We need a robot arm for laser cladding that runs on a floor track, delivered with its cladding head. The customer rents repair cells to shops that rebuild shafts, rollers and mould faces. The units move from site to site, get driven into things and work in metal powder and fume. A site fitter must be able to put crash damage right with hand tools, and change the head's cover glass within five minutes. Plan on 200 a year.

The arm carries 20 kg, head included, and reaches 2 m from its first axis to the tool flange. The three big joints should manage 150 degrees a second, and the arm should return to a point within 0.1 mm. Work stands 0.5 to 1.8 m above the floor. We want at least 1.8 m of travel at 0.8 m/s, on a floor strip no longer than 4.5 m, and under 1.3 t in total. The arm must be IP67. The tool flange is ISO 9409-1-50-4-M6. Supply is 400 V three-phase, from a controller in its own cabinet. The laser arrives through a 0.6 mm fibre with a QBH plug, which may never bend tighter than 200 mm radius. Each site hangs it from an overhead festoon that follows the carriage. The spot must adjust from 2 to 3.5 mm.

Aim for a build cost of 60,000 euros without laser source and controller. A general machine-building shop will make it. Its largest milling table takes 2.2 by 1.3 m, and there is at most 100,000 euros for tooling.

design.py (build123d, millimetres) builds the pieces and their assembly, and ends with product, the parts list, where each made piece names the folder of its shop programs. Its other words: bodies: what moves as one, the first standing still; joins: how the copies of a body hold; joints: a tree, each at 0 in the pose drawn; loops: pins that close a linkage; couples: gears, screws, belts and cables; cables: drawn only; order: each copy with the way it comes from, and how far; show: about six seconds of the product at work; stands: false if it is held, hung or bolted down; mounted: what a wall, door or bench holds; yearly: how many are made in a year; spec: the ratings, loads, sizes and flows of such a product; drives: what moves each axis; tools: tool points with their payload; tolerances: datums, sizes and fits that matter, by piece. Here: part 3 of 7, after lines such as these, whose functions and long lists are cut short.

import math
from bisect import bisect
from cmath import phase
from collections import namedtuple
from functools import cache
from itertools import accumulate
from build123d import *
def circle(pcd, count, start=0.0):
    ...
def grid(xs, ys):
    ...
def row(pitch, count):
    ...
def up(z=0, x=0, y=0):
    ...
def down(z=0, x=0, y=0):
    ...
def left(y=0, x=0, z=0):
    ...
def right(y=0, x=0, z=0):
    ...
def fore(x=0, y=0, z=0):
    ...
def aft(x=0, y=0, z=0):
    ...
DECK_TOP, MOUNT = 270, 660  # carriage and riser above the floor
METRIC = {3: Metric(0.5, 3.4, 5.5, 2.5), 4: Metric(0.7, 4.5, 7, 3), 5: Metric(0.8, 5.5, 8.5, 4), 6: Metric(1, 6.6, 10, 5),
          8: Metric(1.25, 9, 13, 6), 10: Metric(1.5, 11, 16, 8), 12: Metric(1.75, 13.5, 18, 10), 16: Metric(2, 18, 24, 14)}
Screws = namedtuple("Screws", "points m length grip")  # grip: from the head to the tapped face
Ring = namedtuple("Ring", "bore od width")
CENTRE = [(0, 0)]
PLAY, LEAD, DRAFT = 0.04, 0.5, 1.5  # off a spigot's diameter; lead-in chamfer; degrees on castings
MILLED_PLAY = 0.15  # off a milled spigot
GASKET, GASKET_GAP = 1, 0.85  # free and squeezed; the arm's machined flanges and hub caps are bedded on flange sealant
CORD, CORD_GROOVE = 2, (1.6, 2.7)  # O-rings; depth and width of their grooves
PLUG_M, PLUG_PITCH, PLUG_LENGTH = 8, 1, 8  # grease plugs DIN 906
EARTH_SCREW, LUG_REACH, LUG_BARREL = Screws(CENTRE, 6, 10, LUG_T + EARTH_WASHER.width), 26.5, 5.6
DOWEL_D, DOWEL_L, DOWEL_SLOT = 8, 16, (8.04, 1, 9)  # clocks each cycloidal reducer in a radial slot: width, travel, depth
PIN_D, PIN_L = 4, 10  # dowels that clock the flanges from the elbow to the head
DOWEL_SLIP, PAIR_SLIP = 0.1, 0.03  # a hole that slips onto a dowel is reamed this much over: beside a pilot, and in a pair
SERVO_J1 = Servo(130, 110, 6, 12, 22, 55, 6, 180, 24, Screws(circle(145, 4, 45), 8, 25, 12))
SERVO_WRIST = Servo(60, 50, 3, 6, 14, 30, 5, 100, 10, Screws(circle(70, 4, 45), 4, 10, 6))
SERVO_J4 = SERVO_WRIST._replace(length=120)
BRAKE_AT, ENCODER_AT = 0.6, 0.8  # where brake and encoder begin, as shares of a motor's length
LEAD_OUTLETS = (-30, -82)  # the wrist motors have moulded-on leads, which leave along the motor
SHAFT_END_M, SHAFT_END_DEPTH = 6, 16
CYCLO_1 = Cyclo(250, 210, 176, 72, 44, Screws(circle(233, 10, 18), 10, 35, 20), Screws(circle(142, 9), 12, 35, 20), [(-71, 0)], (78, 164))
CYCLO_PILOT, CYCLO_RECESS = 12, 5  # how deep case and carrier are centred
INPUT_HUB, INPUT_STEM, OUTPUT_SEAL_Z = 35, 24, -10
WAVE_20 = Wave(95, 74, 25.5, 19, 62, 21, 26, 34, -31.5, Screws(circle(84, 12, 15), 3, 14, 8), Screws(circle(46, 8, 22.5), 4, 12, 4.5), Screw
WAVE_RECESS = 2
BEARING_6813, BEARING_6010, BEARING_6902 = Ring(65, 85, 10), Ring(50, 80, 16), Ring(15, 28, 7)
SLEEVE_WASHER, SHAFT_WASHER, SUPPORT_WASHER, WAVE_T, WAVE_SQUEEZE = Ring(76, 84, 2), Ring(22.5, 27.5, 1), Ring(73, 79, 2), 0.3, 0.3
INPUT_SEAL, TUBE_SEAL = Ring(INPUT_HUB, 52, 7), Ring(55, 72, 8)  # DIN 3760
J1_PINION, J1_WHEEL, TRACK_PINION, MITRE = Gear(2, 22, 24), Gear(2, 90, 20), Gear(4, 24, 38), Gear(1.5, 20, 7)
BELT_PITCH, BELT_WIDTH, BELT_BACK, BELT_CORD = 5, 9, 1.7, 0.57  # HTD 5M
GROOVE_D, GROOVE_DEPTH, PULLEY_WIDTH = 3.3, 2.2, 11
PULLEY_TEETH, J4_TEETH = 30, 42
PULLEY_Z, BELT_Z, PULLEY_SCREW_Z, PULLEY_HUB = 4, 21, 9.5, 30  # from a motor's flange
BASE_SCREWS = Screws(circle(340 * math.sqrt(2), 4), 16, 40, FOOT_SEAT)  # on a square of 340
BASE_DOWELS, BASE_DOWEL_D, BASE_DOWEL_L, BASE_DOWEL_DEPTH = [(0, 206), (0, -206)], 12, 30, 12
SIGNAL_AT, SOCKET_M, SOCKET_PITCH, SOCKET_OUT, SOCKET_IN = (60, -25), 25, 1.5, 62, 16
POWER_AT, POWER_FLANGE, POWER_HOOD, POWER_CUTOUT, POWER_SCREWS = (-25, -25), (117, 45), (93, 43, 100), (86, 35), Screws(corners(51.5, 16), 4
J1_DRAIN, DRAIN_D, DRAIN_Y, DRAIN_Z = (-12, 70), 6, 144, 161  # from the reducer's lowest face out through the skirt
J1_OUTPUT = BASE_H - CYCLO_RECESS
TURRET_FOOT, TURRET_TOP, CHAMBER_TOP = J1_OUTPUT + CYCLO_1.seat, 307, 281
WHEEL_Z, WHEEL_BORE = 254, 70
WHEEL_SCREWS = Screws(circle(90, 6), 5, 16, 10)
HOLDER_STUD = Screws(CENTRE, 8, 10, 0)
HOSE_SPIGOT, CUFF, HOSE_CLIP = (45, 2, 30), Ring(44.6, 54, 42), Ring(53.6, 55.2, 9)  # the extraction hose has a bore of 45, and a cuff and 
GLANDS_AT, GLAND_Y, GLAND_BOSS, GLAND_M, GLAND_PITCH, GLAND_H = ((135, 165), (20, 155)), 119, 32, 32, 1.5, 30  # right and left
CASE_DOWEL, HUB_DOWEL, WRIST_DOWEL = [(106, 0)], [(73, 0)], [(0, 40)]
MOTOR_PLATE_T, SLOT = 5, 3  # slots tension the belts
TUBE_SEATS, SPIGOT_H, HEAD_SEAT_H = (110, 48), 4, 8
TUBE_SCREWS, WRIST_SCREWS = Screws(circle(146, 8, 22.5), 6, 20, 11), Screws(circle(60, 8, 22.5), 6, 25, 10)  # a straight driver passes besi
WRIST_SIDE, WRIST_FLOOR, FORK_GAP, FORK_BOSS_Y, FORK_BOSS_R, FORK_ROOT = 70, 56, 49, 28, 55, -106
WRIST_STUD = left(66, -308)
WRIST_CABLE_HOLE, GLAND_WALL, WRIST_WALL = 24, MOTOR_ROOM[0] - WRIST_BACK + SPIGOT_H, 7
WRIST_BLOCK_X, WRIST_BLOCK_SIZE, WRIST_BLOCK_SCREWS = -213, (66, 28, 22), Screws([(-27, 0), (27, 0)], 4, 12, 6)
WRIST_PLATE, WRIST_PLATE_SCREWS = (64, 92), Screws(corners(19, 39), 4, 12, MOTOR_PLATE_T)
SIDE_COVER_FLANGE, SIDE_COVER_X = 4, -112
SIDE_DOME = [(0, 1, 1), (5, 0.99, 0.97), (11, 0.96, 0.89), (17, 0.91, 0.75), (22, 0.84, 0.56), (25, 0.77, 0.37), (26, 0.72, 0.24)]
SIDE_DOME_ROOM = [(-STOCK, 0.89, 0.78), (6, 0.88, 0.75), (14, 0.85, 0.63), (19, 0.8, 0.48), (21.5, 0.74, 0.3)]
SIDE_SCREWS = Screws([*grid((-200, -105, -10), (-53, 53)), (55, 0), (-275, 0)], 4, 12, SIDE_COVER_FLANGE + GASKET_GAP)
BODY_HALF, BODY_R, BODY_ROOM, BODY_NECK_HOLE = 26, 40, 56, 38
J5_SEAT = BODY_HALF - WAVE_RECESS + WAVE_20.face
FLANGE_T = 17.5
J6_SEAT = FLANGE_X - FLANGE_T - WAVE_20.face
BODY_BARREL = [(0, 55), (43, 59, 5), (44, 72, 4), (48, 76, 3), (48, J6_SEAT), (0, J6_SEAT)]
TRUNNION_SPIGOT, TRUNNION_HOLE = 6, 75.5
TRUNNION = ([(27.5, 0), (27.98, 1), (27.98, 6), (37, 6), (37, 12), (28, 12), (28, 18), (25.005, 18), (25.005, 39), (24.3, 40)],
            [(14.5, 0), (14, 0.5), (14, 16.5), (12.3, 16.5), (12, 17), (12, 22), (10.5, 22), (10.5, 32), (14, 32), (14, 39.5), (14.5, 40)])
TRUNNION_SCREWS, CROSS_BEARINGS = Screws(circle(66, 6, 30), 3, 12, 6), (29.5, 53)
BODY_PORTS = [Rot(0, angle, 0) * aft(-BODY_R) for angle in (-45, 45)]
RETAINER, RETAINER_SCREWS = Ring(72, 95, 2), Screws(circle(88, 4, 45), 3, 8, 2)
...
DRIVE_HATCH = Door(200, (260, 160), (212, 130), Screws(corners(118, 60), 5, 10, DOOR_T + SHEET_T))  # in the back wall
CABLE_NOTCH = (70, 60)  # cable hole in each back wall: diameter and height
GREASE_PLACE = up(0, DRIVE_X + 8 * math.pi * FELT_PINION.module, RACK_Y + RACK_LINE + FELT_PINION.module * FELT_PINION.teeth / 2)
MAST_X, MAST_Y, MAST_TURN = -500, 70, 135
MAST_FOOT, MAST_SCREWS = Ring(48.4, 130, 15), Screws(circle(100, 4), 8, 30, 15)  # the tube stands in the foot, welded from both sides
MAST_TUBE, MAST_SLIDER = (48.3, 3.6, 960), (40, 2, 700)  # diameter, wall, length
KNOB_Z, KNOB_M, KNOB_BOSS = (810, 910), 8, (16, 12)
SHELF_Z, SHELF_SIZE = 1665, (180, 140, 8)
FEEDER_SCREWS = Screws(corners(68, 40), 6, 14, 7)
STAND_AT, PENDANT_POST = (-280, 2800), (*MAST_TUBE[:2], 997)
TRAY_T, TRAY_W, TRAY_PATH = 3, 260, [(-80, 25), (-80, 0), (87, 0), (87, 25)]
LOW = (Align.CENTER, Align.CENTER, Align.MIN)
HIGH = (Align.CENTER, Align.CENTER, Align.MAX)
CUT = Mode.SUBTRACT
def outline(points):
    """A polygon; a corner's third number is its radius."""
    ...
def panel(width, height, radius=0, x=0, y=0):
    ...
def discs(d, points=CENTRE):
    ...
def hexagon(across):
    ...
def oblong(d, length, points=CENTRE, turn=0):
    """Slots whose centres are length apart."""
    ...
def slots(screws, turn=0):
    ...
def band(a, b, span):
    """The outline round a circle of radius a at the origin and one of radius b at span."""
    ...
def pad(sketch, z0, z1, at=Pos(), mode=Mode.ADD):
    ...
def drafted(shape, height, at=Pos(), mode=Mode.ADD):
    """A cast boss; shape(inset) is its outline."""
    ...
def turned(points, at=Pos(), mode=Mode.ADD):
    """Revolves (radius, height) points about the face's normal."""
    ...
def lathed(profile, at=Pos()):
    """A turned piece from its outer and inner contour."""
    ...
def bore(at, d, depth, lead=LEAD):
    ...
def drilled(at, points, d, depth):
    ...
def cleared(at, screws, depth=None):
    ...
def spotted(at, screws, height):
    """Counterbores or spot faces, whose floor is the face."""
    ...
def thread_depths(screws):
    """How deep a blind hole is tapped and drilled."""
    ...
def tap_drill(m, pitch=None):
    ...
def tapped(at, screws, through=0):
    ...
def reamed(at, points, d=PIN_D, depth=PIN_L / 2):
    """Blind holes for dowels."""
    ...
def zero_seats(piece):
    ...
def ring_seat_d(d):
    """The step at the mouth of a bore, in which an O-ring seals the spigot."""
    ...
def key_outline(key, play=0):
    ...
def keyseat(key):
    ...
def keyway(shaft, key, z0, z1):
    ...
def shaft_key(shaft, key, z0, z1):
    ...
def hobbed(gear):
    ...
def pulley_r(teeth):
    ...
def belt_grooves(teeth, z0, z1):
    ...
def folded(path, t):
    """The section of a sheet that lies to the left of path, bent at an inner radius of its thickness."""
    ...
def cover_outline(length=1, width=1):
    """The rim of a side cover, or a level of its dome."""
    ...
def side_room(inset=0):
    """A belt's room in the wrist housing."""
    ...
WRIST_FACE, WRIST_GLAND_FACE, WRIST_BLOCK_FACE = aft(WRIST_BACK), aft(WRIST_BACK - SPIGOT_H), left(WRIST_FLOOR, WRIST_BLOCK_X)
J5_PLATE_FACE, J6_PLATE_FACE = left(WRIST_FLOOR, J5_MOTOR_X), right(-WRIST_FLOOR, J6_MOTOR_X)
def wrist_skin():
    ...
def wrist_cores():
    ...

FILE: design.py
def make_wrist_housing():
    with BuildPart() as housing:
        add(wrist_skin())
        r = (TUBE_SEATS[1] - MILLED_PLAY) / 2
        turned([(0, 0), (r, 0), (r, SPIGOT_H - LEAD), (r - LEAD, SPIGOT_H), (0, SPIGOT_H)], WRIST_FACE)
        add(wrist_cores(), mode=CUT)
        tapped(WRIST_FACE, WRIST_SCREWS)
        reamed(WRIST_FACE, WRIST_DOWEL)
        tapped(WRIST_STUD, HOLDER_STUD)
        drilled(WRIST_GLAND_FACE, CENTRE, GLAND_M, GLAND_WALL)
        tapped(WRIST_BLOCK_FACE, WRIST_BLOCK_SCREWS, WRIST_FLOOR - FORK_GAP)
        zero_seats("Wrist housing")
        for side, plate in ((left(), J5_PLATE_FACE), (right(), J6_PLATE_FACE)):
            pad(side_room(), WRIST_FLOOR, WRIST_SIDE, side, CUT)
            tapped(side * up(WRIST_SIDE), SIDE_SCREWS)
            tapped(plate, WRIST_PLATE_SCREWS, WRIST_FLOOR - FORK_GAP)
        shoulder = J5_SEAT - WAVE_20.case_screws.grip
        drilled(left(WRIST_FLOOR), CENTRE, WAVE_20.od + 1, WRIST_FLOOR - shoulder)
        bore(left(shoulder), WAVE_20.body, shoulder - FORK_BOSS_Y)
        tapped(left(shoulder), WAVE_20.case_screws, shoulder - FORK_BOSS_Y)
        bore(right(-WRIST_FLOOR), BEARING_6010.od, SUPPORT_SEAT)
        drilled(right(-WRIST_FLOOR), CENTRE, TRUNNION_HOLE, WRIST_FLOOR - FORK_BOSS_Y)
        tapped(right(-WRIST_FLOOR), RETAINER_SCREWS)
    return housing.part


def side_dome(levels):
    with BuildPart() as dome:
        loft([up(z) * cover_outline(length, width) for z, length, width in levels])
    return dome.part


def make_wrist_cover():
    with BuildPart() as cover:
        add(side_dome(SIDE_DOME))
        add(side_dome(SIDE_DOME_ROOM), mode=CUT)
        spotted(up(SIDE_COVER_FLANGE), SIDE_SCREWS, SIDE_DOME[-1][0])
        cleared(up(SIDE_COVER_FLANGE), SIDE_SCREWS)
    return cover.part


def make_wrist_gasket():
    with BuildPart() as gasket:
        pad(cover_outline(), 0, GASKET)
        pad(side_room(), 0, GASKET, mode=CUT)
        cleared(up(GASKET), SIDE_SCREWS)
    return gasket.part


def make_wrist_motor_plate():
    with BuildPart() as plate:
        pad(panel(*WRIST_PLATE, 15), 0, MOTOR_PLATE_T)
        pad(slots(WRIST_PLATE_SCREWS), 0, MOTOR_PLATE_T, mode=CUT)
        drilled(up(MOTOR_PLATE_T), CENTRE, SERVO_WRIST.pilot + 0.4, MOTOR_PLATE_T)
        tapped(up(MOTOR_PLATE_T), SERVO_WRIST.screws, MOTOR_PLATE_T)
    return plate.part


@cache
def wrist_body_skin():
    with BuildPart() as skin:
        turned([(0, -BODY_HALF), (BODY_R - 1, -BODY_HALF), (BODY_R, 0), (BODY_R - 1, BODY_HALF), (0, BODY_HALF)], left())
        for side in (1, -1):
            drafted(lambda i: panel(62 - 2 * i, 66 - 2 * i, x=31), side * (BODY_HALF - 2), right())
        turned(BODY_BARREL, fore())
    return skin.part


BODY_ROOM_DEPTH, BODY_NECK_DEPTH = 2 * BODY_HALF - WAVE_RECESS - WAVE_20.output_screws.grip, J6_SEAT - 18


def make_wrist_body():
    with BuildPart() as body:
        add(wrist_body_skin())
        bore(left(BODY_HALF), WAVE_20.output, WAVE_RECESS)
        cleared(left(BODY_HALF - WAVE_RECESS), WAVE_20.output_screws)
        bore(right(-BODY_HALF), BODY_ROOM, BODY_ROOM_DEPTH)
        tapped(right(-BODY_HALF), TRUNNION_SCREWS)
        bore(fore(J6_SEAT), WAVE_20.body, WAVE_20.depth + 0.5)
        drilled(fore(J6_SEAT), CENTRE, BODY_NECK_HOLE, BODY_NECK_DEPTH)
        tapped(fore(J6_SEAT), WAVE_20.case_screws)
        drilled(left(BODY_HALF - WAVE_RECESS), WAVE_20.dowel, PIN_D + DOWEL_SLIP, WAVE_20.output_screws.grip)
        for face, d in ((right(-BODY_HALF), BODY_ROOM), (fore(J6_SEAT), WAVE_20.body)):
            bore(face, ring_seat_d(d), CORD_GROOVE[1], 0.3)
        for port in BODY_PORTS:
            drilled(port, CENTRE, PLUG_M, BODY_R - BODY_ROOM / 2 + 1)
        zero_seats("Wrist body")
    return body.part


def make_trunnion():
    with BuildPart() as trunnion:
        lathed(TRUNNION)
        cleared(up(TRUNNION_SPIGOT + TRUNNION_SCREWS.grip), TRUNNION_SCREWS)
    return trunnion.part


def make_bearing_retainer():
    with BuildPart() as ring:
        add(make_ring(RETAINER))
        cleared(up(RETAINER.width), RETAINER_SCREWS)
    return ring.part


def make_cross_shaft():
    with BuildPart() as shaft:
        lathed(CROSS_SHAFT)
        keyseat(MITRE_KEY)
        keyseat(PULLEY_KEY)
        tapped(up(CROSS_END), CROSS_SCREW)
    return shaft.part


def make_j6_stub():
    with BuildPart() as stub:
        lathed(J6_STUB)
        keyseat(MITRE_KEY)
        cleared(up(J6_SEAT + WAVE_20.end_z), WAVE_20.input_screws)
    return stub.part


def make_tool_flange():
    with BuildPart() as flange:
        lathed(TOOL_FLANGE)
        cleared(up(WAVE_20.output_screws.grip), WAVE_20.output_screws)
        spotted(up(WAVE_20.output_screws.grip), WAVE_20.output_screws, FLANGE_T)
        tapped(up(FLANGE_T), TOOL_SCREWS, FLANGE_T)
        drilled(up(FLANGE_T), TOOL_DOWEL, TOOL_DOWEL_D, FLANGE_T)
        drilled(up(FLANGE_T), WAVE_20.dowel, PIN_D + DOWEL_SLIP, FLANGE_T)
    return flange.part


# ---- Cladding head
BRACKET_SCREWS = BLOCK_SCREWS._replace(points=[(x, z) for x, _ in BLOCK_SCREWS.points for z in BLOCK_Z])
BRACKET_DOWELS, BRACKET_KEY_HOLE = [(x, BLOCK_Z[0]) for x, _ in BLOCK_DOWELS], [(0, BRACKET_Z[0] + NOZZLE_SEAT_DEPTH / 2)]


def bracket_outline():
    return panel(BLOCK, BRACKET_Z[1] - BRACKET_Z[0], y=sum(BRACKET_Z) / 2)


def make_head_bracket():
    with BuildPart() as bracket:
        pad(bracket_outline(), 0, BRACKET_T)
        r = (TOOL_RECESS - PLAY) / 2
        turned([(0, 0), (r, 0), (r, SPIGOT_H - LEAD), (r - LEAD, SPIGOT_H), (0, SPIGOT_H)], down())
        cleared(up(TOOL_SCREWS.grip), TOOL_SCREWS)
        spotted(up(TOOL_SCREWS.grip), TOOL_SCREWS, BRACKET_T)
        drilled(up(BRACKET_T), TOOL_DOWEL, TOOL_DOWEL_D + DOWEL_SLIP, BRACKET_T)
        cleared(up(BRACKET_T), BRACKET_SCREWS)
        drilled(up(BRACKET_T), BRACKET_DOWELS, PIN_D + PAIR_SLIP, BRACKET_T)
        drilled(up(BRACKET_T), BRACKET_KEY_HOLE, KEY_HOLE, BRACKET_T)
        tapped(BRACKET_STUD, HOLDER_STUD)
    return bracket.part


BLOCK_TOP, BLOCK_BOTTOM, BLOCK_BACK, DRAWER_FACE = up(BLOCK_H / 2), down(-BLOCK_H / 2), aft(-BLOCK / 2), fore(BLOCK / 2, z=DRAWER_Z)
PURGE_PORT, SHIELD_PORT = fore(BLOCK / 2, z=GAS_Z), fore(BLOCK / 2, z=-GAS_Z)
WATER_PORTS = fore(QBH_JACKET[0] / 2, z=QBH_JACKET_Z), right(-QBH_JACKET[0] / 2, z=QBH_JACKET_Z)
CENTRING_FACES, CENTRING_WALL = [Rot(0, 0, angle) * fore(BLOCK / 2, z=(NOZZLE_SEAT_DEPTH - BLOCK_H) / 2) for angle in range(0, 360, 90)], (BLOCK - NOZZLE_SEAT) / 2
POWDER_PORTS = [Rot(0, 0, angle) * fore(BLOCK / 2, z=CAP_PORT_Z) for angle in range(0, 360, 90)]
JACKET_PORTS = [Rot(0, 0, angle) * left(BLOCK / 2, CAP_WATER, CAP_PORT_Z) for angle in (0, 180)]
JACKET_WAYS = [(CAP_WATER, CAP_WATER), (-CAP_WATER, -CAP_WATER)]
POWDER_DEPTH, JACKET_DEPTH = BLOCK / 2 - 13, BLOCK / 2 - CAP_WATER + 3


def ported(at, depth, d=tap_drill(PORT.m)):
    """The thread for a hose fitting, and the passage behind it."""
    tapped(at, PORT)
    drilled(at, CENTRE, d, depth)


def optics_block(inner, outer, seat, depth, gas_port):
    """A block that takes the barrel in its inner face and has a seat in its outer one."""
    pad(panel(BLOCK, BLOCK), -BLOCK_H / 2, BLOCK_H / 2)
    drilled(outer, CENTRE, BEAM_HOLE, BLOCK_H)
    bore(inner, BARREL_SEAT, SEAT_DEPTH)
    bore(outer, seat, depth)
    cleared(barrel_heads(outer), BARREL_SCREWS)
    spotted(barrel_heads(outer), BARREL_SCREWS, BLOCK_H)
    tapped(BLOCK_BACK, BLOCK_SCREWS)
    ported(gas_port, BLOCK / 2)


def barrel_heads(outer):
    return outer * up(SEAT_DEPTH + BARREL_SCREWS.grip - BLOCK_H)


def make_head_block():
    with BuildPart() as block:
        optics_block(BLOCK_BOTTOM, BLOCK_TOP, COLLIMATOR_SEAT, SEAT_DEPTH, PURGE_PORT)
        tapped(BLOCK_TOP, COLLIMATOR_SCREWS)
        tapped(BLOCK_STUD, HOLDER_STUD)
    return block.part


def drawer_way(play=0):
    return oblong(DRAWER_W - play, BLOCK / 2 + 4, [(BLOCK / 4 + 2, 0)])


def make_drawer_block():
    with BuildPart() as block:
        optics_block(BLOCK_TOP, BLOCK_BOTTOM * Rot(0, 0, BARREL_TURN), NOZZLE_SEAT, NOZZLE_SEAT_DEPTH, SHIELD_PORT)
        pad(drawer_way(), DRAWER_Z, BLOCK_H, mode=CUT)
        tapped(DRAWER_FACE, DRAWER_SCREWS)
        tapped(BLOCK_BOTTOM, NOZZLE_SCREWS)
        reamed(BLOCK_BACK, BLOCK_DOWELS)
        for face in CENTRING_FACES:
            tapped(face, CENTRING_SCREW, CENTRING_WALL + CENTRING)
    return block.part


def drawer_outline():
    depth, width = DRAWER_FRONT
    with BuildSketch() as sketch:
        add(drawer_way(DRAWER_PLAY))
        add(panel(BLOCK, BLOCK), mode=Mode.INTERSECT)
        add(panel(depth, width, 1, x=(BLOCK + depth) / 2))
        add(oblong(7, 4, grid([BLOCK / 2 - 3.5], (-DRAWER_W / 2, DRAWER_W / 2)), 90), mode=CUT)  # clears the corners of the way
    return sketch.sketch


GLASS_FLOOR, GLASS_GROOVE = GLASS_Z - DRAWER_PLAY, Ring(GLASS_RING, GLASS_RING + 2 * CORD_GROOVE[1], CORD_GROOVE[0])


def make_glass_drawer():
    with BuildPart() as drawer:
        pad(drawer_outline(), 0, DRAWER_T)
        bore(up(DRAWER_T), OPTIC_BORE, DRAWER_T - GLASS_FLOOR, 0.3)
        add(down(GLASS_Z) * make_ring(GLASS_GROOVE), mode=CUT)
        drilled(up(GLASS_Z), CENTRE, BEAM_HOLE, GLASS_Z)
        cleared(fore(BLOCK / 2 + DRAWER_FRONT[0]), DRAWER_SCREWS)
    return drawer.part


BARREL_ENDS = down() * Rot(0, 0, BARREL_TURN), up(LENS_BARREL[0][-1][1])
FOCUS_FACE, CELL_FACE, CELL_WALL = fore(FOCUS_FLAT[0], z=FOCUS_Z), fore(CELL_D / 2, z=CELL_SCREW_Z), CELL_D / 2 - LENS_CELL[1][1][0]


def focus_slot():
    return oblong(METRIC[FOCUS_SCREW.m].clear, FOCUS_TRAVEL, turn=90)


def make_lens_barrel():
    with BuildPart() as barrel:
        lathed(LENS_BARREL)
        for end in BARREL_ENDS:
            tapped(end, BARREL_SCREWS)
        pad(panel(BLOCK, FOCUS_FLAT[1]), 0, BLOCK, FOCUS_FACE, CUT)
        pad(focus_slot(), -FOCUS_FLAT[0], 0, FOCUS_FACE, CUT)
        pad(oblong(*TICK_SIZE[:2], FOCUS_TICKS), -TICK_SIZE[2], 0, FOCUS_FACE, CUT)
    return barrel.part


def make_lens_cell():
    with BuildPart() as cell:
        lathed(LENS_CELL)
        drilled(up(CIRCLIP_TOP), CENTRE, CIRCLIP.od, CIRCLIP_GROOVE)
        tapped(CELL_FACE, FOCUS_SCREW, CELL_WALL + LEAD)
    return cell.part


def make_nozzle():
    with BuildPart() as nozzle:
        lathed(NOZZLE)
    return nozzle.part


CAP_HEADS = up(NOZZLE_SCREWS.grip - CAP_GAP - HEAD_WASHER.width)


def make_nozzle_cap():
    with BuildPart() as cap:
        lathed(NOZZLE_CAP)
        pad(panel(BLOCK, BLOCK), 0, BLOCK, mode=Mode.INTERSECT)
        drilled(CAP_HEADS, NOZZLE_SCREWS.points, CAP_HOLE, CAP_FLANGE)
        pad(discs(CAP_SPOT, NOZZLE_SCREWS.points), 0, CAP_FLANGE, CAP_HEADS, CUT)
        tapped(up(CAP_FLANGE), HOOD_SCREWS)
        for port in POWDER_PORTS:
            ported(port, POWDER_DEPTH, POWDER_D)
        for port in JACKET_PORTS:
            ported(port, JACKET_DEPTH)
        drilled(up(JACKET_ROOF), JACKET_WAYS, WATER_D, JACKET_ROOF - CAP_PORT_Z)
    return cap.part


def make_cooling_jacket():
    with BuildPart() as jacket:
        lathed(JACKET)
    return jacket.part


SIDE_ARM_AT = circle(2 * SIDE_ARM_PIVOT, 1, SIDE_ARM_TURN)[0]
HOOD_KEY_HOLES = circle(2 * math.hypot(*NOZZLE_SCREWS.points[0]), len(NOZZLE_SCREWS.points))


def tongue(end, width):
    """A strip with round ends, from the origin to a point."""
    return oblong(width, math.hypot(*end), [(end[0] / 2, end[1] / 2)], math.degrees(math.atan2(end[1], end[0])))


def make_hood_plate():
    with BuildPart() as plate:
        for shape in (panel(BLOCK + 4, BLOCK, 6), tongue(HOSE_AT, 60), tongue(SIDE_ARM_AT, 22)):
            pad(shape, 0, HOOD_T)
        drilled(up(HOOD_T), CENTRE, HOOD_HOLE, HOOD_T)
        drilled(up(HOOD_T), [HOSE_AT], 2 * HOOD_BELL[0][0], HOOD_T)
        drilled(up(HOOD_T), HOOD_KEY_HOLES, KEY_HOLE, HOOD_T)
        cleared(up(HOOD_T), HOOD_SCREWS)
        cleared(up(HOOD_T, *SIDE_ARM_AT), POST_STUD)
    return plate.part

def make_fume_hood():
    (throat, _), (shoulder, _, radius), (mouth, depth) = HOOD_BELL
    slope = math.atan2(depth, mouth - shoulder)
    outside = [(mouth + BELL_T * math.sin(slope), depth - BELL_T * math.cos(slope)), (shoulder + BELL_T * math.tan(slope / 2), -BELL_T, radius + BELL_T), (throat, -BELL_T)]
    with BuildPart() as hood:
        turned(HOOD_BELL + outside)
    return hood.part


def make_side_arm():
    length, width, t = SIDE_ARM
    with BuildPart() as arm:
        pad(tongue((length, 0), width), 0, t)
        cleared(up(t), POST_STUD)
        pad(oblong(METRIC[THUMB_SCREW.m].clear, SIDE_ARM_SLOT, [(SENSOR_X, 0)]), 0, t, mode=CUT)
    return arm.part


def round_tube(d, wall, length):
    with BuildPart() as tube:
        Cylinder(d / 2, length, align=LOW)
        Cylinder(d / 2 - wall, length, align=LOW, mode=CUT)
    return tube.part


def make_hose_spigot():
    return round_tube(*HOSE_SPIGOT)


# ---- Track
def box_tube(size, length):
    """Hollow section EN 10219 along x."""
    width, height, wall = size
    with BuildPart() as tube:
        pad(panel(width, height, 2 * wall), -length / 2, length / 2, fore())
        pad(panel(width - 2 * wall, height - 2 * wall, wall), -length / 2, length / 2, fore(), CUT)
    return tube.part


TIE_L = 2 * BEAM_Y - BEAM[0]
OUTRIGGER_Y = BEAM_Y + BEAM[0] / 2 + OUTRIGGER_L / 2
OUTRIGGER_THREADS = [(up(OUTRIGGER[1] / 2, CHAIN_Y - OUTRIGGER_Y) * at, screws) for at, screws in
                     ((Rot(0, 0, 90) * Pos(-LINK_PITCH / 2, 0), CHAIN_SCREWS), (Pos(-CHAIN_WAYS["extraction"][0], 0), HOLDER_STUD))]
PAD_RAIL_SCREWS = RAIL_SCREWS._replace(points=grid(row(RAIL_PITCH, 12), [BEAM_Y - RAIL_Y]))
PAD_RACK_SCREWS = RACK_SCREWS._replace(points=grid(row(RACK_PITCH, 8), [BEAM_Y + RACK_Y]))
PAD_LAND = (BEAM_Y - RAIL_Y + RAIL_W / 2, BEAM_Y + RACK_Y - RACK_BACK)  # rail and rack lie against its edges


def make_bed_beam():
    return box_tube(BEAM, BEAM_L)


def joint_outline():
    (x, y), drop = (size / 2 for size in JOINT_SIZE), BEAM[1] - TIE[1]
    half = [(x, -y, 4), (x, y, 4), (TIE_L / 2 - 6, y, 4), (TIE_L / 2 - 6, y - drop, 10)]
    return outline(half + [(-x, y, r) for x, y, r in half[::-1]])


def make_joint_plate():
    """Each of the two is tapped for the other's screws."""
    with BuildPart() as plate:
        pad(joint_outline(), 0, JOINT_T)
        cleared(up(JOINT_T), JOINT_SCREWS)
        tapped(down() * Rot(0, 0, 180), JOINT_SCREWS, JOINT_T)
        drilled(up(JOINT_T), JOINT_DOWELS, BASE_DOWEL_D, JOINT_T)
    return plate.part


def make_cross_tie():
    return box_tube(TIE, TIE_L)


def make_outrigger():
    with BuildPart() as bar:
        Box(OUTRIGGER_L, *OUTRIGGER)
        for at, screws in OUTRIGGER_THREADS:
            tapped(at, screws)
    return bar.part


BULKHEAD_SOCKETS = [TRACK_POWER_AT, *SUPPLY_SOCKETS.values()]


def make_bulkhead():
    with BuildPart() as plate:
        pad(outline(BULKHEAD_PLATE), 0, BULKHEAD_T)
        pad(panel(*POWER_CUTOUT, 3, *SUPPLY_AT), 0, BULKHEAD_T, mode=CUT)
        tapped(up(BULKHEAD_T, *SUPPLY_AT), POWER_SCREWS, BULKHEAD_T)
        drilled(up(BULKHEAD_T), BULKHEAD_SOCKETS, SOCKET_M, BULKHEAD_T)
        drilled(up(BULKHEAD_T), UNIONS, UNION_THREAD[0], BULKHEAD_T)
        for at in BED_EARTHS:
            tapped(at, EARTH_SCREW, BULKHEAD_T)
    return plate.part


def make_rail_pad():
    with BuildPart() as bar:
        Box(PAD_L, PAD_W, PAD_SEAT, align=LOW)
        pad(panel(PAD_L, PAD_LAND[1] - PAD_LAND[0], y=sum(PAD_LAND) / 2), PAD_SEAT, PAD_T)
        tapped(up(PAD_SEAT), PAD_RAIL_SCREWS, PAD_SEAT)
        tapped(up(PAD_SEAT), PAD_RACK_SCREWS, PAD_SEAT)
    return bar.part


def make_end_plate():
    with BuildPart() as plate:
        pad(outline(END_PLATE + [(-x, *rest) for x, *rest in END_PLATE[::-1]]), 0, END_T)
        tapped(up(END_T), END_STUD, END_T)
        drilled(up(END_T), VENTS, VENT_D, END_T)
    return plate.part


LEDGE_FACE = right(LEDGE_PATH[-1][0] + LEDGE_T)


def make_rail_cover():
    with BuildPart() as cover:
        pad(folded(LEDGE_PATH, LEDGE_T), -LEDGE_L / 2, LEDGE_L / 2, fore())
        cleared(LEDGE_FACE * up(LEDGE_T), LEDGE_SCREWS)
    return cover.part


def make_cover_boss():
    with BuildPart() as boss:
        Cylinder(LEDGE_BOSS[0] / 2, LEDGE_BOSS[1], align=HIGH)
        tapped(up(), LEDGE_SCREWS._replace(points=CENTRE))
    return boss.part


def make_foot_lug():
    with BuildPart() as lug:
        pad(panel(*LUG_SIZE[:2], 10, y=LUG_SHIFT), 0, LUG_SIZE[2])
        tapped(up(LUG_SIZE[2]), LEVEL_SCREW, LUG_SIZE[2])
        cleared(up(LUG_SIZE[2]), HOLD_SCREWS)
    return lug.part


def make_foot_shim():
    with BuildPart() as shim:
        width, depth, t = SHIM_SIZE
        pad(panel(width, depth, 4), 0, t)
        pad(oblong(METRIC[HOLD_SCREWS.m].clear, depth, [(x, -depth / 2) for x, _ in HOLD_SCREWS.points + LEVEL_SCREW.points], 90), 0, t, mode=CUT)
    return shim.part


def make_anchor_plate():
    with BuildPart() as plate:
        pad(panel(*ANCHOR_SIZE[:2], 8, y=ANCHOR_SHIFT), 0, ANCHOR_SIZE[2])
        tapped(up(ANCHOR_SIZE[2]), HOLD_SCREWS, ANCHOR_SIZE[2])
        drilled(up(ANCHOR_SIZE[2]), ANCHOR_HOLES, METRIC[16].clear, ANCHOR_SIZE[2])
    return plate.part


TROUGH_HOLES = [(y, -OUTRIGGERS[-2]) for _, y in CHAIN_SCREWS.points]


def make_chain_trough():
    with BuildPart() as trough:
        pad(folded(TROUGH_PATH, TROUGH_T), *TROUGH_X, right())
        drilled(up(TROUGH_T), TROUGH_HOLES, METRIC[CHAIN_SCREWS.m].clear, TROUGH_T)
    return trough.part


def chain_bends(travel):
    """The energy chain's bend at each pin, from the fixed end, with the carriage so far along the track."""
    def pin(k):
        run = (k - LINKS_DOWN + travel / 2 / LINK_PITCH) * math.pi / LINKS_BENT
        turn = min(max(run, 0), math.pi)
        return complex(math.sin(turn) + (run - turn) * math.cos(turn), -math.cos(turn))

    headings = [math.degrees(abs(phase(pin(k + 1) - pin(k)))) for k in range(LINK_COUNT + 2)]
    return [round(b - a, 2) for a, b in zip(headings, headings[1:])]


def chain_links(travel):
    """Each link stands at its first pin, from the fixed end link to the moving one."""
    return list(accumulate(chain_bends(travel), lambda at, bend: at * Pos(LINK_PITCH, 0, 0) * Rot(0, -bend, 0), initial=Pos(CHAIN_X + LINK_PITCH, CHAIN_Y, CHAIN_Z) * Rot(0, 0, 180)))


CHAIN_BENDS, LINKS = chain_bends(0), chain_links(0)

# ---- Carriage
TOW_TOP = LINKS[-1].position.Z - LINK_H / 2 - DECK_TOP
TOW_PATH = [(325, 0), (398, 0), (398, TOW_TOP - TOW_T), (CHAIN_Y + LINK_W / 2, TOW_TOP - TOW_T)]
TOW_SCREWS = Screws([(350, -25), (350, 25)], 8, 20, TOW_T)
TOW_CHAIN_SCREWS = CHAIN_SCREWS._replace(points=[(CHAIN_Y + y, 0) for _, y in CHAIN_SCREWS.points])
TOW_PLACE = up(0, sum(TOW_X) / 2) * Rot(0, 0, 90)
MAST_PLACE = up(0, MAST_X, MAST_Y) * Rot(0, 0, MAST_TURN)
DRIVE_PLACE = up(0, DRIVE_X, DRIVE_Y)
JACK_PLACE, JACK_FACE = DRIVE_PLACE * Pos(0, JACK_Y), left(JACK_SIZE[1] / 2, z=JACK_Z)
DECK_RUNNER_SCREWS = RUNNER_SCREWS._replace(points=[(x + u, y + v) for x, y in RUNNERS for u, v in RUNNER_SCREWS.points])
ENCLOSURES = (DRIVE_BOX, JUNCTION_BOX)
ANGLE_PLACES = [up(0, box.x + x, box.y) for box in ENCLOSURES for x, _ in BOX_SCREWS.points]
EARTH_PLACES = [*(up(0, box.x, box.y + box.depth) * Pos(*DECK_EARTH) * Rot(0, 0, -90) for box in ENCLOSURES), up(0, JUNCTION_BOX.x - 70, JUNCTION_BOX.y + JUNCTION_BOX.depth + 110) * Rot(0, 0, -90), CHAIN_EARTH]
DECK_THREADS = [(up(), RISER_SCREWS), (DRIVE_PLACE, GEARBOX_SCREWS), (TOW_PLACE, TOW_SCREWS), (MAST_PLACE, MAST_SCREWS), (JACK_PLACE, JACK_BLOCK_SCREWS),
                *[(up(0, box.x, box.y + box.depth), BOX_SCREWS) for box in ENCLOSURES], *[(at, ANGLE_SCREW) for at in ANGLE_PLACES],
                *[(at, EARTH_SCREW) for at in EARTH_PLACES], (GREASE_PLACE, FELT_STUD)]


def runner_seat(x, y):
    """Open to the deck's edge. The front blocks lie against its shoulder; the rear ones find their own place."""
    inner = abs(y) - RUNNER[1] / 2 - (y > 0)
    return panel(RUNNER[0] + 30, 110, 12, x, math.copysign(inner + 55, y))


def riser_seat():
    return panel(RISER_FOOT[0] + 4, RISER_FOOT[1] + 4, 12)


def gearbox_seat():
    return oblong(GEARBOX_PILOT + MILLED_PLAY, SLOT, [(DRIVE_X, DRIVE_Y)], 90)


def make_deck():
    with BuildPart() as deck:
        pad(panel(DECK_X[1] - DECK_X[0], DECK_W, 6, x=sum(DECK_X) / 2), 0, DECK_T)
        for x, y in RUNNERS:
            pad(runner_seat(x, y), 0, RUNNER_SEAT, mode=CUT)
        pad(riser_seat(), DECK_T - RISER_SEAT, DECK_T, mode=CUT)
        pad(gearbox_seat(), 0, DECK_T, mode=CUT)
        cleared(up(DECK_T), DECK_RUNNER_SCREWS, DECK_T)
        spotted(up(RUNNER_SEAT + RUNNER_SCREWS.grip), DECK_RUNNER_SCREWS, DECK_T)
        for place, screws in DECK_THREADS:
            tapped(up(DECK_T) * place, screws, DECK_T)
        drilled(up(DECK_T), SWITCHES, SWITCH_M, DECK_T)
    return deck.part


def make_buffer_striker():
    with BuildPart() as striker:
        pad(panel(*STRIKER[:2], 6), 0, STRIKER[2])
    return striker.part


def make_jack_block():
    with BuildPart() as block:
        Box(*JACK_SIZE, align=LOW)
        cleared(up(JACK_SIZE[2]), JACK_BLOCK_SCREWS)
        tapped(JACK_FACE, JACK_SCREW, JACK_SIZE[1])
    return block.part


def make_track_pinion():
    with BuildPart() as pinion:
        lathed(TRACK_PINION_BLANK)
        hobbed(TRACK_PINION)
        keyway(GEARBOX_SHAFT, GEARBOX_KEY, 0, TRACK_PINION.width)
    return pinion.part


def make_switch_cam():
    with BuildPart() as cam:
        Box(*CAM_SIZE, align=LOW)
        cleared(up(CAM_SCREWS.grip), CAM_SCREWS)
        spotted(up(CAM_SCREWS.grip), CAM_SCREWS, CAM_SIZE[2])
    return cam.part


def make_tow_arm():
    with BuildPart() as arm:
        half = (TOW_X[1] - TOW_X[0]) / 2
        pad(folded(TOW_PATH, TOW_T), -half, half, right())
        cleared(up(TOW_T), TOW_SCREWS)
        tapped(up(TOW_TOP), TOW_CHAIN_SCREWS, TOW_T)
    return arm.part


def make_riser_foot():
    with BuildPart() as plate:
        pad(panel(*RISER_FOOT, 10), 0, RISER_TOP_T)
        drilled(up(RISER_TOP_T), CENTRE, RISER_HOLE, RISER_TOP_T)
        cleared(up(RISER_TOP_T), RISER_SCREWS)
    return plate.part


RISER_DOWELS = [(y, x) for x, y in BASE_DOWELS]


def make_riser_top():
    with BuildPart() as plate:
        pad(outline(RISER_TOP), 0, RISER_TOP_T)
        drilled(up(RISER_TOP_T), CENTRE, RISER_HOLE / 2, RISER_TOP_T)
        tapped(up(RISER_TOP_T), BASE_SCREWS, RISER_TOP_T)
        reamed(up(RISER_TOP_T), RISER_DOWELS, BASE_DOWEL_D, BASE_DOWEL_DEPTH)
        drilled(up(RISER_TOP_T), [(x, y) for x, y in RISER_SCREWS.points if y > 0], ACCESS_D, RISER_TOP_T)  # for the driver
    return plate.part


def make_riser_front():
    with BuildPart() as plate:
        Box(RISER_BODY[0], RISER_H, RISER_WALL, align=LOW)
    return plate.part


def make_riser_side():
    with BuildPart() as plate:
        Box(RISER_BODY[1] - 2 * RISER_WALL, RISER_H, RISER_WALL, align=LOW)
        tapped(RISER_STUD, HOLDER_STUD, RISER_WALL)
    return plate.part


def make_riser_gusset():
    with BuildPart() as plate:
        pad(outline(GUSSET), 0, RISER_WALL)
    return plate.part


def wrap_path(box):
    """Sides and front of an enclosure, from above."""
    return [(-box.width / 2, box.depth - SHEET_T), (-box.width / 2, 0), (box.width / 2, 0), (box.width / 2, box.depth - SHEET_T)]


def top_path(box):
    """Foot, back and top of an enclosure, from the side."""
    return [(box.depth + BOX_FOOT, SHEET_T), (box.depth, SHEET_T), (box.depth, box.height), (0, box.height)]


def enclosure_wrap(box):
    pad(folded(wrap_path(box), SHEET_T), 0, box.height - SHEET_T)
    pad(panel(4 * SHEET_T, 4 * SHEET_T), -box.width, box.width, fore(0, box.depth - SHEET_T, box.height - SHEET_T), CUT)  # clears the top's bend, and is welded shut


def enclosure_top(box):
    pad(folded(top_path(box), SHEET_T), -box.width / 2, box.width / 2, fore())
    cleared(up(SHEET_T, 0, box.depth), BOX_SCREWS)
    drilled(left(box.depth, z=CABLE_NOTCH[1]), CENTRE, CABLE_NOTCH[0], SHEET_T)
    cleared(left(box.depth, *BOX_EARTH), EARTH_SCREW, SHEET_T)


DOOR_FACE, HATCH_FACE, STRIP_FACE = right(z=JUNCTION_DOOR.z), left(DRIVE_BOX.depth, z=DRIVE_HATCH.z), left(JUNCTION_BOX.depth, z=STRIP_Z)
DOOR_CORNER = 8


def doorway(door, at=up(SHEET_T)):
    pad(panel(*door.window, DOOR_CORNER), -SHEET_T, 0, at, CUT)
    cleared(at, door.screws, SHEET_T)


def make_drive_box_wrap():
    with BuildPart() as wrap:
        enclosure_wrap(DRIVE_BOX)
    return wrap.part


def make_drive_box_top():
    with BuildPart() as top:
        enclosure_top(DRIVE_BOX)
        doorway(DRIVE_HATCH, HATCH_FACE)
    return top.part


def make_junction_box_wrap():
    with BuildPart() as wrap:
        enclosure_wrap(JUNCTION_BOX)
        doorway(JUNCTION_DOOR, DOOR_FACE)
    return wrap.part


def make_junction_box_top():
    with BuildPart() as top:
        enclosure_top(JUNCTION_BOX)
        drilled(up(JUNCTION_BOX.height), [(0, OILER_Y)], PANEL_HOLE_D, SHEET_T)
        cleared(STRIP_FACE, STRIP_SCREWS)
    return top.part


def make_junction_box_floor():
    with BuildPart() as floor:
        x, back = JUNCTION_BOX.width / 2 - SHEET_T, JUNCTION_BOX.depth - SHEET_T
        pad(outline([(-x, SHEET_T, 2), (x, SHEET_T, 2), (x, back), (-x, back)]), 0, SHEET_T)
    return floor.part


def make_drive_box_hatch():
    with BuildPart() as hatch:
        pad(panel(*DRIVE_HATCH.size, DOOR_CORNER), 0, DOOR_T)
        cleared(up(DOOR_T), DRIVE_HATCH.screws)
    return hatch.part


def make_junction_box_door():
    with BuildPart() as door:
        pad(panel(*JUNCTION_DOOR.size, DOOR_CORNER), 0, DOOR_T)
        cleared(up(DOOR_T), JUNCTION_DOOR.screws)
        drilled(up(DOOR_T, y=-JUNCTION_DOOR.z), PANEL_HOLES, PANEL_HOLE_D, DOOR_T)
    return door.part


def make_door_gasket():
    with BuildPart() as gasket:
        pad(panel(*JUNCTION_DOOR.size, DOOR_CORNER), 0, GASKET)
        doorway(JUNCTION_DOOR)
    return gasket.part


def make_enclosure_angle():
    with BuildPart() as angle:
        pad(folded(ANGLE_PATH, ANGLE_T), -ANGLE_W / 2, ANGLE_W / 2, fore())
        cleared(up(ANGLE_T), ANGLE_SCREW)
    return angle.part


def make_mast_foot():
    with BuildPart() as foot:
        add(make_ring(MAST_FOOT))
        cleared(up(MAST_FOOT.width), MAST_SCREWS)
    return foot.part


def make_mast_tube():
    with BuildPart() as tube:
        add(round_tube(*MAST_TUBE))
        drilled(fore(MAST_TUBE[0] / 2), grid([0], KNOB_Z), METRIC[KNOB_M].clear, 2 * MAST_TUBE[1])
    return tube.part


def make_knob_boss():
    with BuildPart() as boss:
        Cylinder(KNOB_BOSS[0] / 2, KNOB_BOSS[1], align=LOW)
        Hole(KNOB_M / 2)
    return boss.part


def make_mast_slider():
    return round_tube(*MAST_SLIDER)


def make_pendant_post():
    return round_tube(*PENDANT_POST)


def make_pendant_tray():
    with BuildPart() as tray:
        pad(folded(TRAY_PATH, TRAY_T), -TRAY_W / 2, TRAY_W / 2, fore())
    return tray.part


def make_feeder_shelf():
    with BuildPart() as shelf:
        pad(panel(*SHELF_SIZE[:2], 8), 0, SHELF_SIZE[2])
        tapped(up(SHELF_SIZE[2]), FEEDER_SCREWS, SHELF_SIZE[2])
    return shelf.part


# ---- Bought parts
@cache
def make_screw(m, length):
    with BuildPart() as screw:
        r = METRIC[m].head / 2
        turned([(0, -length), (m / 2 - 0.4, -length), (m / 2, 0.4 - length), (m / 2, 0), (r, 0), (r, 0.9 * m), (r - 0.1 * m, m), (0, m)])
        pad(hexagon(METRIC[m].key), 0.45 * m, m, mode=CUT)
    return screw.part


SET_M, SET_L = 4, 5


def make_set_screw(length=SET_L):
    with BuildPart() as screw:
        Cylinder(SET_M / 2, length, align=HIGH)
        pad(hexagon(SET_M / 2), -2, 0, mode=CUT)
    return screw.part


def make_grease_plug():
    with BuildPart() as plug:
        Cylinder(PLUG_M / 2, PLUG_LENGTH, align=HIGH)
        pad(hexagon(PLUG_M / 2), -4, 0, mode=CUT)
    return plug.part


def make_dowel(d, length):
    with BuildPart() as pin:
        Cylinder(d / 2, length, align=LOW)
        chamfer(pin.edges().filter_by(GeomType.CIRCLE), 0.6)
    return pin.part


def make_ring(ring):
    return round_tube(ring.od, (ring.od - ring.bore) / 2, ring.width)


def make_key(key):
    with BuildPart() as bar:
        pad(key_outline(key, 0.02), 0, key.width)
    return bar.part


def make_wave_washer(ring):
    """Four waves, drawn a little higher than they sit."""
    r, rise = (ring.bore + ring.od) / 4, ring.width + WAVE_SQUEEZE - WAVE_T
    wave = [(r * k / 8, rise * math.cos(math.pi * k / 8) ** 2 - WAVE_SQUEEZE / 2) for k in range(-10, 11)]
    with BuildPart() as washer:
        with BuildSketch(Plane.XZ):
            with BuildLine():
                low, high = Spline(*wave), Spline(*[(x, z + WAVE_T) for x, z in wave])
                Line(low @ 0, high @ 0)
                Line(low @ 1, high @ 1)
            make_face()
        extrude(amount=ring.od, both=True)
        add(up(-1) * make_ring(ring._replace(width=ring.width + 2)), mode=Mode.INTERSECT)
    return washer.part


def make_circlip():
    lugs = grid((-6.5, 6.5), [1 - CIRCLIP.bore / 2])
    with BuildPart() as clip:
        add(make_ring(CIRCLIP))
        pad(discs(5.4, lugs), 0, CIRCLIP.width)
        pad(panel(7, CIRCLIP.od, y=-CIRCLIP.od / 2), 0, CIRCLIP.width, mode=CUT)
        drilled(up(CIRCLIP.width), lugs, 2.5, CIRCLIP.width)
    return clip.part


def make_glass_seal():
    with BuildPart() as seal:
        add(make_ring(GLASS_SEAL))
        chamfer(seal.faces().sort_by(Axis.Z)[-1].edges(), GLASS_SEAL_LEAD)
    return seal.part


def make_o_ring(inside):
    with BuildPart() as ring:
        Torus((inside + CORD) / 2, CORD / 2)
    return ring.part


def groove_floor(seat):
    return seat - 2 * CORD_GROOVE[0]


def cord_groove(seat, z):
    depth, width = CORD_GROOVE
    turned([(seat / 2 - depth, z - width / 2), (seat / 2, z - width / 2), (seat / 2, z + width / 2), (seat / 2 - depth, z + width / 2)], mode=CUT)


def make_lip_seal(ring):
    with BuildPart() as seal:
        a, b, w = ring.bore / 2, ring.od / 2, ring.width
        t = min(2, (b - a) / 3)
        turned([(b, 0), (b, w), (a + t / 2, w), (a, t), (a + 0.75 * t, t / 2), (a + 1.5 * t, w - t), (b - t, w - t), (b - t, 0)])
    return seal.part


def make_bearing_ring(ring, outer):
    """The row of balls is drawn as a ridge on the inner ring."""
    a, b, w = ring.bore / 2, ring.od / 2, ring.width
    inner_land, outer_land, track = a + 0.25 * (b - a), b - 0.25 * (b - a), b - 0.15 * (b - a)
    with BuildPart() as race:
        if outer:
            turned([(outer_land, 0), (b, 0, 0.4), (b, w, 0.4), (outer_land, w), (outer_land, 0.7 * w + 0.02), (track + 0.02, 0.7 * w + 0.02), (track + 0.02, 0.3 * w - 0.02), (outer_land, 0.3 * w - 0.02)])
        else:
            turned([(a, 0, 0.4), (inner_land, 0), (inner_land, 0.3 * w), (track, 0.3 * w), (track, 0.7 * w), (inner_land, 0.7 * w), (inner_land, w), (a, w, 0.4)])
    return race.part


def motor_outline(motor):
    """A round frame, or a square one whose corners are hollowed for the flange screws."""
    if motor.barrel:
        return discs(motor.barrel)
    with BuildSketch() as sketch:
        Rectangle(motor.square, motor.square)
        chamfer(sketch.vertices(), motor.square / 5)
        with Locations(*motor.screws.points):
            Circle(METRIC[motor.screws.m].head / 2 + 1.5, mode=CUT)
    return sketch.sketch


def motor_sockets(motor):
    """Mouths of the keyed power and encoder sockets; both look along -x. A wrist motor's two outlets look at each other."""
    if motor is SERVO_WRIST:
        return [Plane((0, (motor.square + motor.socket) / 2, z), (0, -1, 0), (0, 0, side)).location for z, side in zip(LEAD_OUTLETS, (-1, 1))]
    return [aft(-motor.socket * 0.8, (motor.square + motor.socket) / 2, -motor.length * share) for share in (BRAKE_AT - 0.1, ENCODER_AT + 0.08)]


def motor_socket(motor, mouth):
    pad(panel(motor.socket, 1.8 * motor.socket, 2, y=-0.4 * motor.socket), -1.6 * motor.socket, 0, mouth * Rot(0, 0, 90))


def make_stator(motor):
    with BuildPart() as stator:
        end = -BRAKE_AT * motor.length
        pad(panel(motor.square, motor.square, motor.square / 8), -motor.flange, 0)
        pad(motor_outline(motor), end, -motor.flange)
        motor_socket(motor, motor_sockets(motor)[0])
        r = (motor.pilot - PLAY) / 2
        turned([(0, 0), (r, 0), (r, motor.pilot_h - LEAD), (r - LEAD, motor.pilot_h), (0, motor.pilot_h)])
        if motor is SERVO_J1:
            cord_groove(motor.pilot, motor.pilot_h / 2)
        cleared(up(), motor.screws)
        drilled(up(-motor.flange), CENTRE, motor.square / 2 + 1, -end - motor.flange - 4)
        Hole((motor.shaft + PLAY) / 2)
    return stator.part


def make_brake(motor):
    with BuildPart() as brake:
        pad(motor_outline(motor), -ENCODER_AT * motor.length, -BRAKE_AT * motor.length)
        drilled(up(-BRAKE_AT * motor.length), CENTRE, 0.7 * motor.square + 1, 5)
        Hole((motor.shaft + PLAY) / 2, motor.length)
    return brake.part


def make_encoder(motor):
    with BuildPart() as encoder:
        r, start = motor.square * 0.47, -ENCODER_AT * motor.length
        turned([(0, start), (r, start), (r, -motor.length, motor.barrel / 4 or motor.square / 8), (0, -motor.length)])
        motor_socket(motor, motor_sockets(motor)[1])
        drilled(up(start), CENTRE, 0.7 * motor.square, 0.15 * motor.length)
    return encoder.part


def make_rotor(motor):
    """Shaft with magnet drum, brake disc, code disc and key."""
    with BuildPart() as rotor:
        brake, encoder = -BRAKE_AT * motor.length, -ENCODER_AT * motor.length
        pad(discs(motor.shaft - 0.01), encoder - 6, motor.shaft_l)
        pad(discs(motor.square / 2), brake + 4.1, -motor.flange - 0.1)
        pad(discs(0.7 * motor.square), brake - 4.7, brake - 0.3)
        pad(discs(0.5 * motor.square), encoder - 6, encoder - 4)
        pad(discs(motor.shaft + 4), motor.pilot_h + 0.2, motor.pilot_h + 1)
        shaft_key(motor.shaft, motor.key, motor.pilot_h + 3, motor.shaft_l - 3)
        if motor.square > SERVO_J4.square:
            drilled(up(motor.shaft_l), CENTRE, SHAFT_END_M, SHAFT_END_DEPTH)
    return rotor.part


def main_bearing(unit):
    return Ring(unit.output - 14, unit.output + 8, 12)


def output_seal(unit):
    return Ring(unit.output - 1, unit.output + 6, 3)


def main_bearing_places(unit):
    return [up(-22), up(3 - unit.length)]


def make_cyclo_case(unit):
    with BuildPart() as case:
        r, flange, pilot = (unit.pilot - PLAY) / 2, unit.case_screws.grip - unit.seat, -unit.seat - CYCLO_PILOT
        inside = unit.output / 2 + 0.5
        turned([(inside, -7), (r - 2, -7), (r - 1, flange), (unit.od / 2, flange, 1), (unit.od / 2, -unit.seat), (r, -unit.seat), (r, pilot + 1), (r - 1, pilot),
                (r - 5, pilot), (r - 5, -unit.length), (inside, -unit.length)])
        cord_groove(unit.pilot, -unit.seat - CYCLO_PILOT / 2)
        cleared(up(flange), unit.case_screws)
        for place in main_bearing_places(unit):
            add(place * make_ring(main_bearing(unit)), mode=CUT)
        add(up(OUTPUT_SEAL_Z) * make_ring(output_seal(unit)), mode=CUT)
    return case.part


def make_cyclo_carrier(unit, motor=None):
    """The carrier, with the cranks and lobed discs that it holds undrawn."""
    with BuildPart() as carrier:
        r, ring = (unit.output - PLAY) / 2, main_bearing(unit)
        turned([(0, 0), (r - LEAD, 0), (r, -LEAD), (r, -unit.length), (0, -unit.length)])
        for place in main_bearing_places(unit):
            add(place * up(-0.02) * make_ring(Ring(ring.bore - PLAY, ring.od, ring.width + PLAY)), mode=CUT)
        for inside in unit.face_rings:
            add(down() * make_ring(Ring(inside, inside + 2 * CORD_GROOVE[1], CORD_GROOVE[0])), mode=CUT)
        tapped(up(), unit.output_screws)
        drilled(up(), unit.dowel, DOWEL_D, DOWEL_L / 2)
        if motor:
            drilled(up(), CENTRE, INPUT_STEM + 1, unit.length)
            drilled(down(-unit.length), CENTRE, INPUT_HUB + 2, motor.shaft_l - 14)
        else:
            drilled(up(), CENTRE, BEARING_6813.bore + 1, unit.length)
            drilled(down(-unit.length), CENTRE, BEARING_6813.od, BEARING_6813.width)
            drilled(down(-unit.length), [J1_DRAIN], DRAIN_D, unit.length)
            drilled(down(-unit.length), CENTRE, BEARING_6813.od - 6, BEARING_6813.width + 1)
    return carrier.part


def make_input_gear(motor, screw):
    with BuildPart() as gear:
        start, end, r = motor.pilot_h + 1, motor.shaft_l + screw.grip, INPUT_HUB / 2
        turned([(motor.shaft / 2, start), (r, start), (r, motor.shaft_l + 4), (r - 2, motor.shaft_l + 8), (INPUT_STEM / 2, motor.shaft_l + 8), (INPUT_STEM / 2, end),
                (0, end), (0, motor.shaft_l), (motor.shaft / 2, motor.shaft_l)])
        keyway(motor.shaft, motor.key, start, motor.shaft_l)
        cleared(up(end), screw)
    return gear.part


J1_BACK = J1_OUTPUT + CYCLO_1.length


def make_j1_input_sleeve():
    """Measured from the centre gear's seat."""
    with BuildPart() as sleeve:
        seat, low, high, r = BEARING_6813.bore / 2, J1_BACK - WHEEL_Z, CHAMBER_TOP - WHEEL_Z, (WHEEL_BORE - PLAY) / 2
        hole = TUBE_SEAL.bore / 2 + 1
        turned([(hole, low - 30), (seat, low - 30), (seat, low), (r, low), (r, -7), (52, -7), (52, 0), (r, 0), (r, high), (seat, high), (seat, high + BEARING_6813.width), (hole, high + BEARING_6813.width)])
        tapped(up(), WHEEL_SCREWS, 7)
    return sleeve.part


def roller_track(unit, play):
    """The output's rim, with the crossed rollers drawn as a ridge."""
    r, z = (unit.output - PLAY) / 2 + play, unit.face / 2
    return [(0, 2 - play), (r, 2 - play), (r, z - 3), (r + 3, z), (r, z + 3), (r, unit.face - LEAD), (r - LEAD, unit.face), (0, unit.face)]


def make_wave_housing(unit):
    with BuildPart() as housing:
        pad(discs(unit.body - PLAY), -unit.depth, unit.face - WAVE_RECESS - 1)
        chamfer(housing.edges().filter_by(GeomType.CIRCLE), LEAD)
        Cylinder(unit.od / 2, unit.case_screws.grip, align=LOW)
        cleared(up(unit.case_screws.grip), unit.case_screws)
        turned(roller_track(unit, 0.05), mode=CUT)
        drilled(up(-5.9), CENTRE, 0.7 * unit.body + 0.2, 10.2)
        Hole((unit.shaft + PLAY) / 2)
    return housing.part


def make_wave_output(unit):
    with BuildPart() as output:
        turned(roller_track(unit, 0))
        tapped(up(unit.face), unit.output_screws)
        drilled(up(unit.face), unit.dowel, PIN_D, PIN_L / 2)
        Hole(unit.shaft / 2 + 0.5)
    return output.part


def make_wave_generator(unit):
    with BuildPart() as shaft:
        pad(discs(unit.shaft), unit.end_z, unit.face - 1)
        pad(discs(unit.end - PLAY), unit.end_z, -unit.depth - 0.4)
        pad(discs(0.7 * unit.body), -16, -6)
        tapped(down(unit.end_z), unit.input_screws, thread_depths(unit.input_screws)[0])
        Hole(unit.bore / 2)
    return shaft.part


def make_keyed_pulley(flanged):
    """Measured from the flange of its motor."""
    with BuildPart() as pulley:
        r, a, b, hole = pulley_r(PULLEY_TEETH), BELT_Z - PULLEY_WIDTH / 2 - 1, BELT_Z + PULLEY_WIDTH / 2 + 1, SERVO_WRIST.shaft / 2
        turned([(hole, PULLEY_Z), (9, PULLEY_Z), (9, PULLEY_Z + 1), (PULLEY_HUB / 2, PULLEY_Z + 1), (PULLEY_HUB / 2, a), (r, a), (r, b), (hole, b)])
        belt_grooves(PULLEY_TEETH, a, b)
        if flanged:
            add([up(z) * make_ring(Ring(PULLEY_HUB, 2 * r + 6, 1)) for z in (a, b - 1)])
            drilled(aft(-PULLEY_HUB / 2, z=PULLEY_SCREW_Z), CENTRE, SET_M, PULLEY_HUB / 2)
        keyway(SERVO_WRIST.shaft, SERVO_WRIST.key, 0, SERVO_WRIST.shaft_l)
    return pulley.part

def make_belt(teeth, span):
    """Round a pulley at the origin and a motor pulley at span; without its teeth"""
    with BuildPart() as belt:
        a, b = pulley_r(teeth), pulley_r(PULLEY_TEETH)
        pad(band(a + BELT_BACK, b + BELT_BACK, span), -BELT_WIDTH / 2, BELT_WIDTH / 2)
        pad(band(a, b, span), -BELT_WIDTH / 2, BELT_WIDTH / 2, mode=CUT)
    return belt.part


def make_mitre_gear():
    with BuildPart() as gear:
        turned(MITRE_BLANK)
        m, cone = MITRE.module, MITRE.module * MITRE.teeth / math.sqrt(2)
        flank = [(-1.25 * m, 0.5 * m), (-0.5 * m, 0.67 * m), (0, 0.83 * m), (0.5 * m, 1.06 * m), (1.3 * m, 1.55 * m)]
        gap = flank + [(x, -y) for x, y in flank[::-1]]
        with BuildPart(mode=Mode.PRIVATE) as cutter:
            loft([Rot(0, 45, 0) * up(cone * k) * outline([(x * k, y * k) for x, y in gap]) for k in (0.6, 1.05)], ruled=True)
        add([Rot(0, 0, 360 * k / MITRE.teeth) * cutter.part for k in range(MITRE.teeth)], mode=CUT)
        drilled(fore(10, z=MITRE_SCREW_Z), CENTRE, SET_M, 10)
        keyway(MITRE_KEY.shaft, MITRE_KEY.width, 0, MITRE_BLANK[-1][1])
    return gear.part


def make_buffer(d, height, stud):
    with BuildPart() as buffer:
        turned([(0, -stud.length), (stud.m / 2, -stud.length), (stud.m / 2, 0), (d / 2, 0), (d / 2, height, 4), (0, height)])
        pad(hexagon(10), height - 8, height, mode=CUT)
    return buffer.part


def make_gland(ways):
    with BuildPart() as gland:
        turned([(0, -12), (GLAND_M / 2, -12), (GLAND_M / 2, 0), (18, 0), (18, GLAND_H, 5), (0, GLAND_H)])
        pad(hexagon(40), 0, 7)
        for x, d in ways:
            drilled(up(GLAND_H), [(x, 0)], d, GLAND_H + 12)
    return gland.part
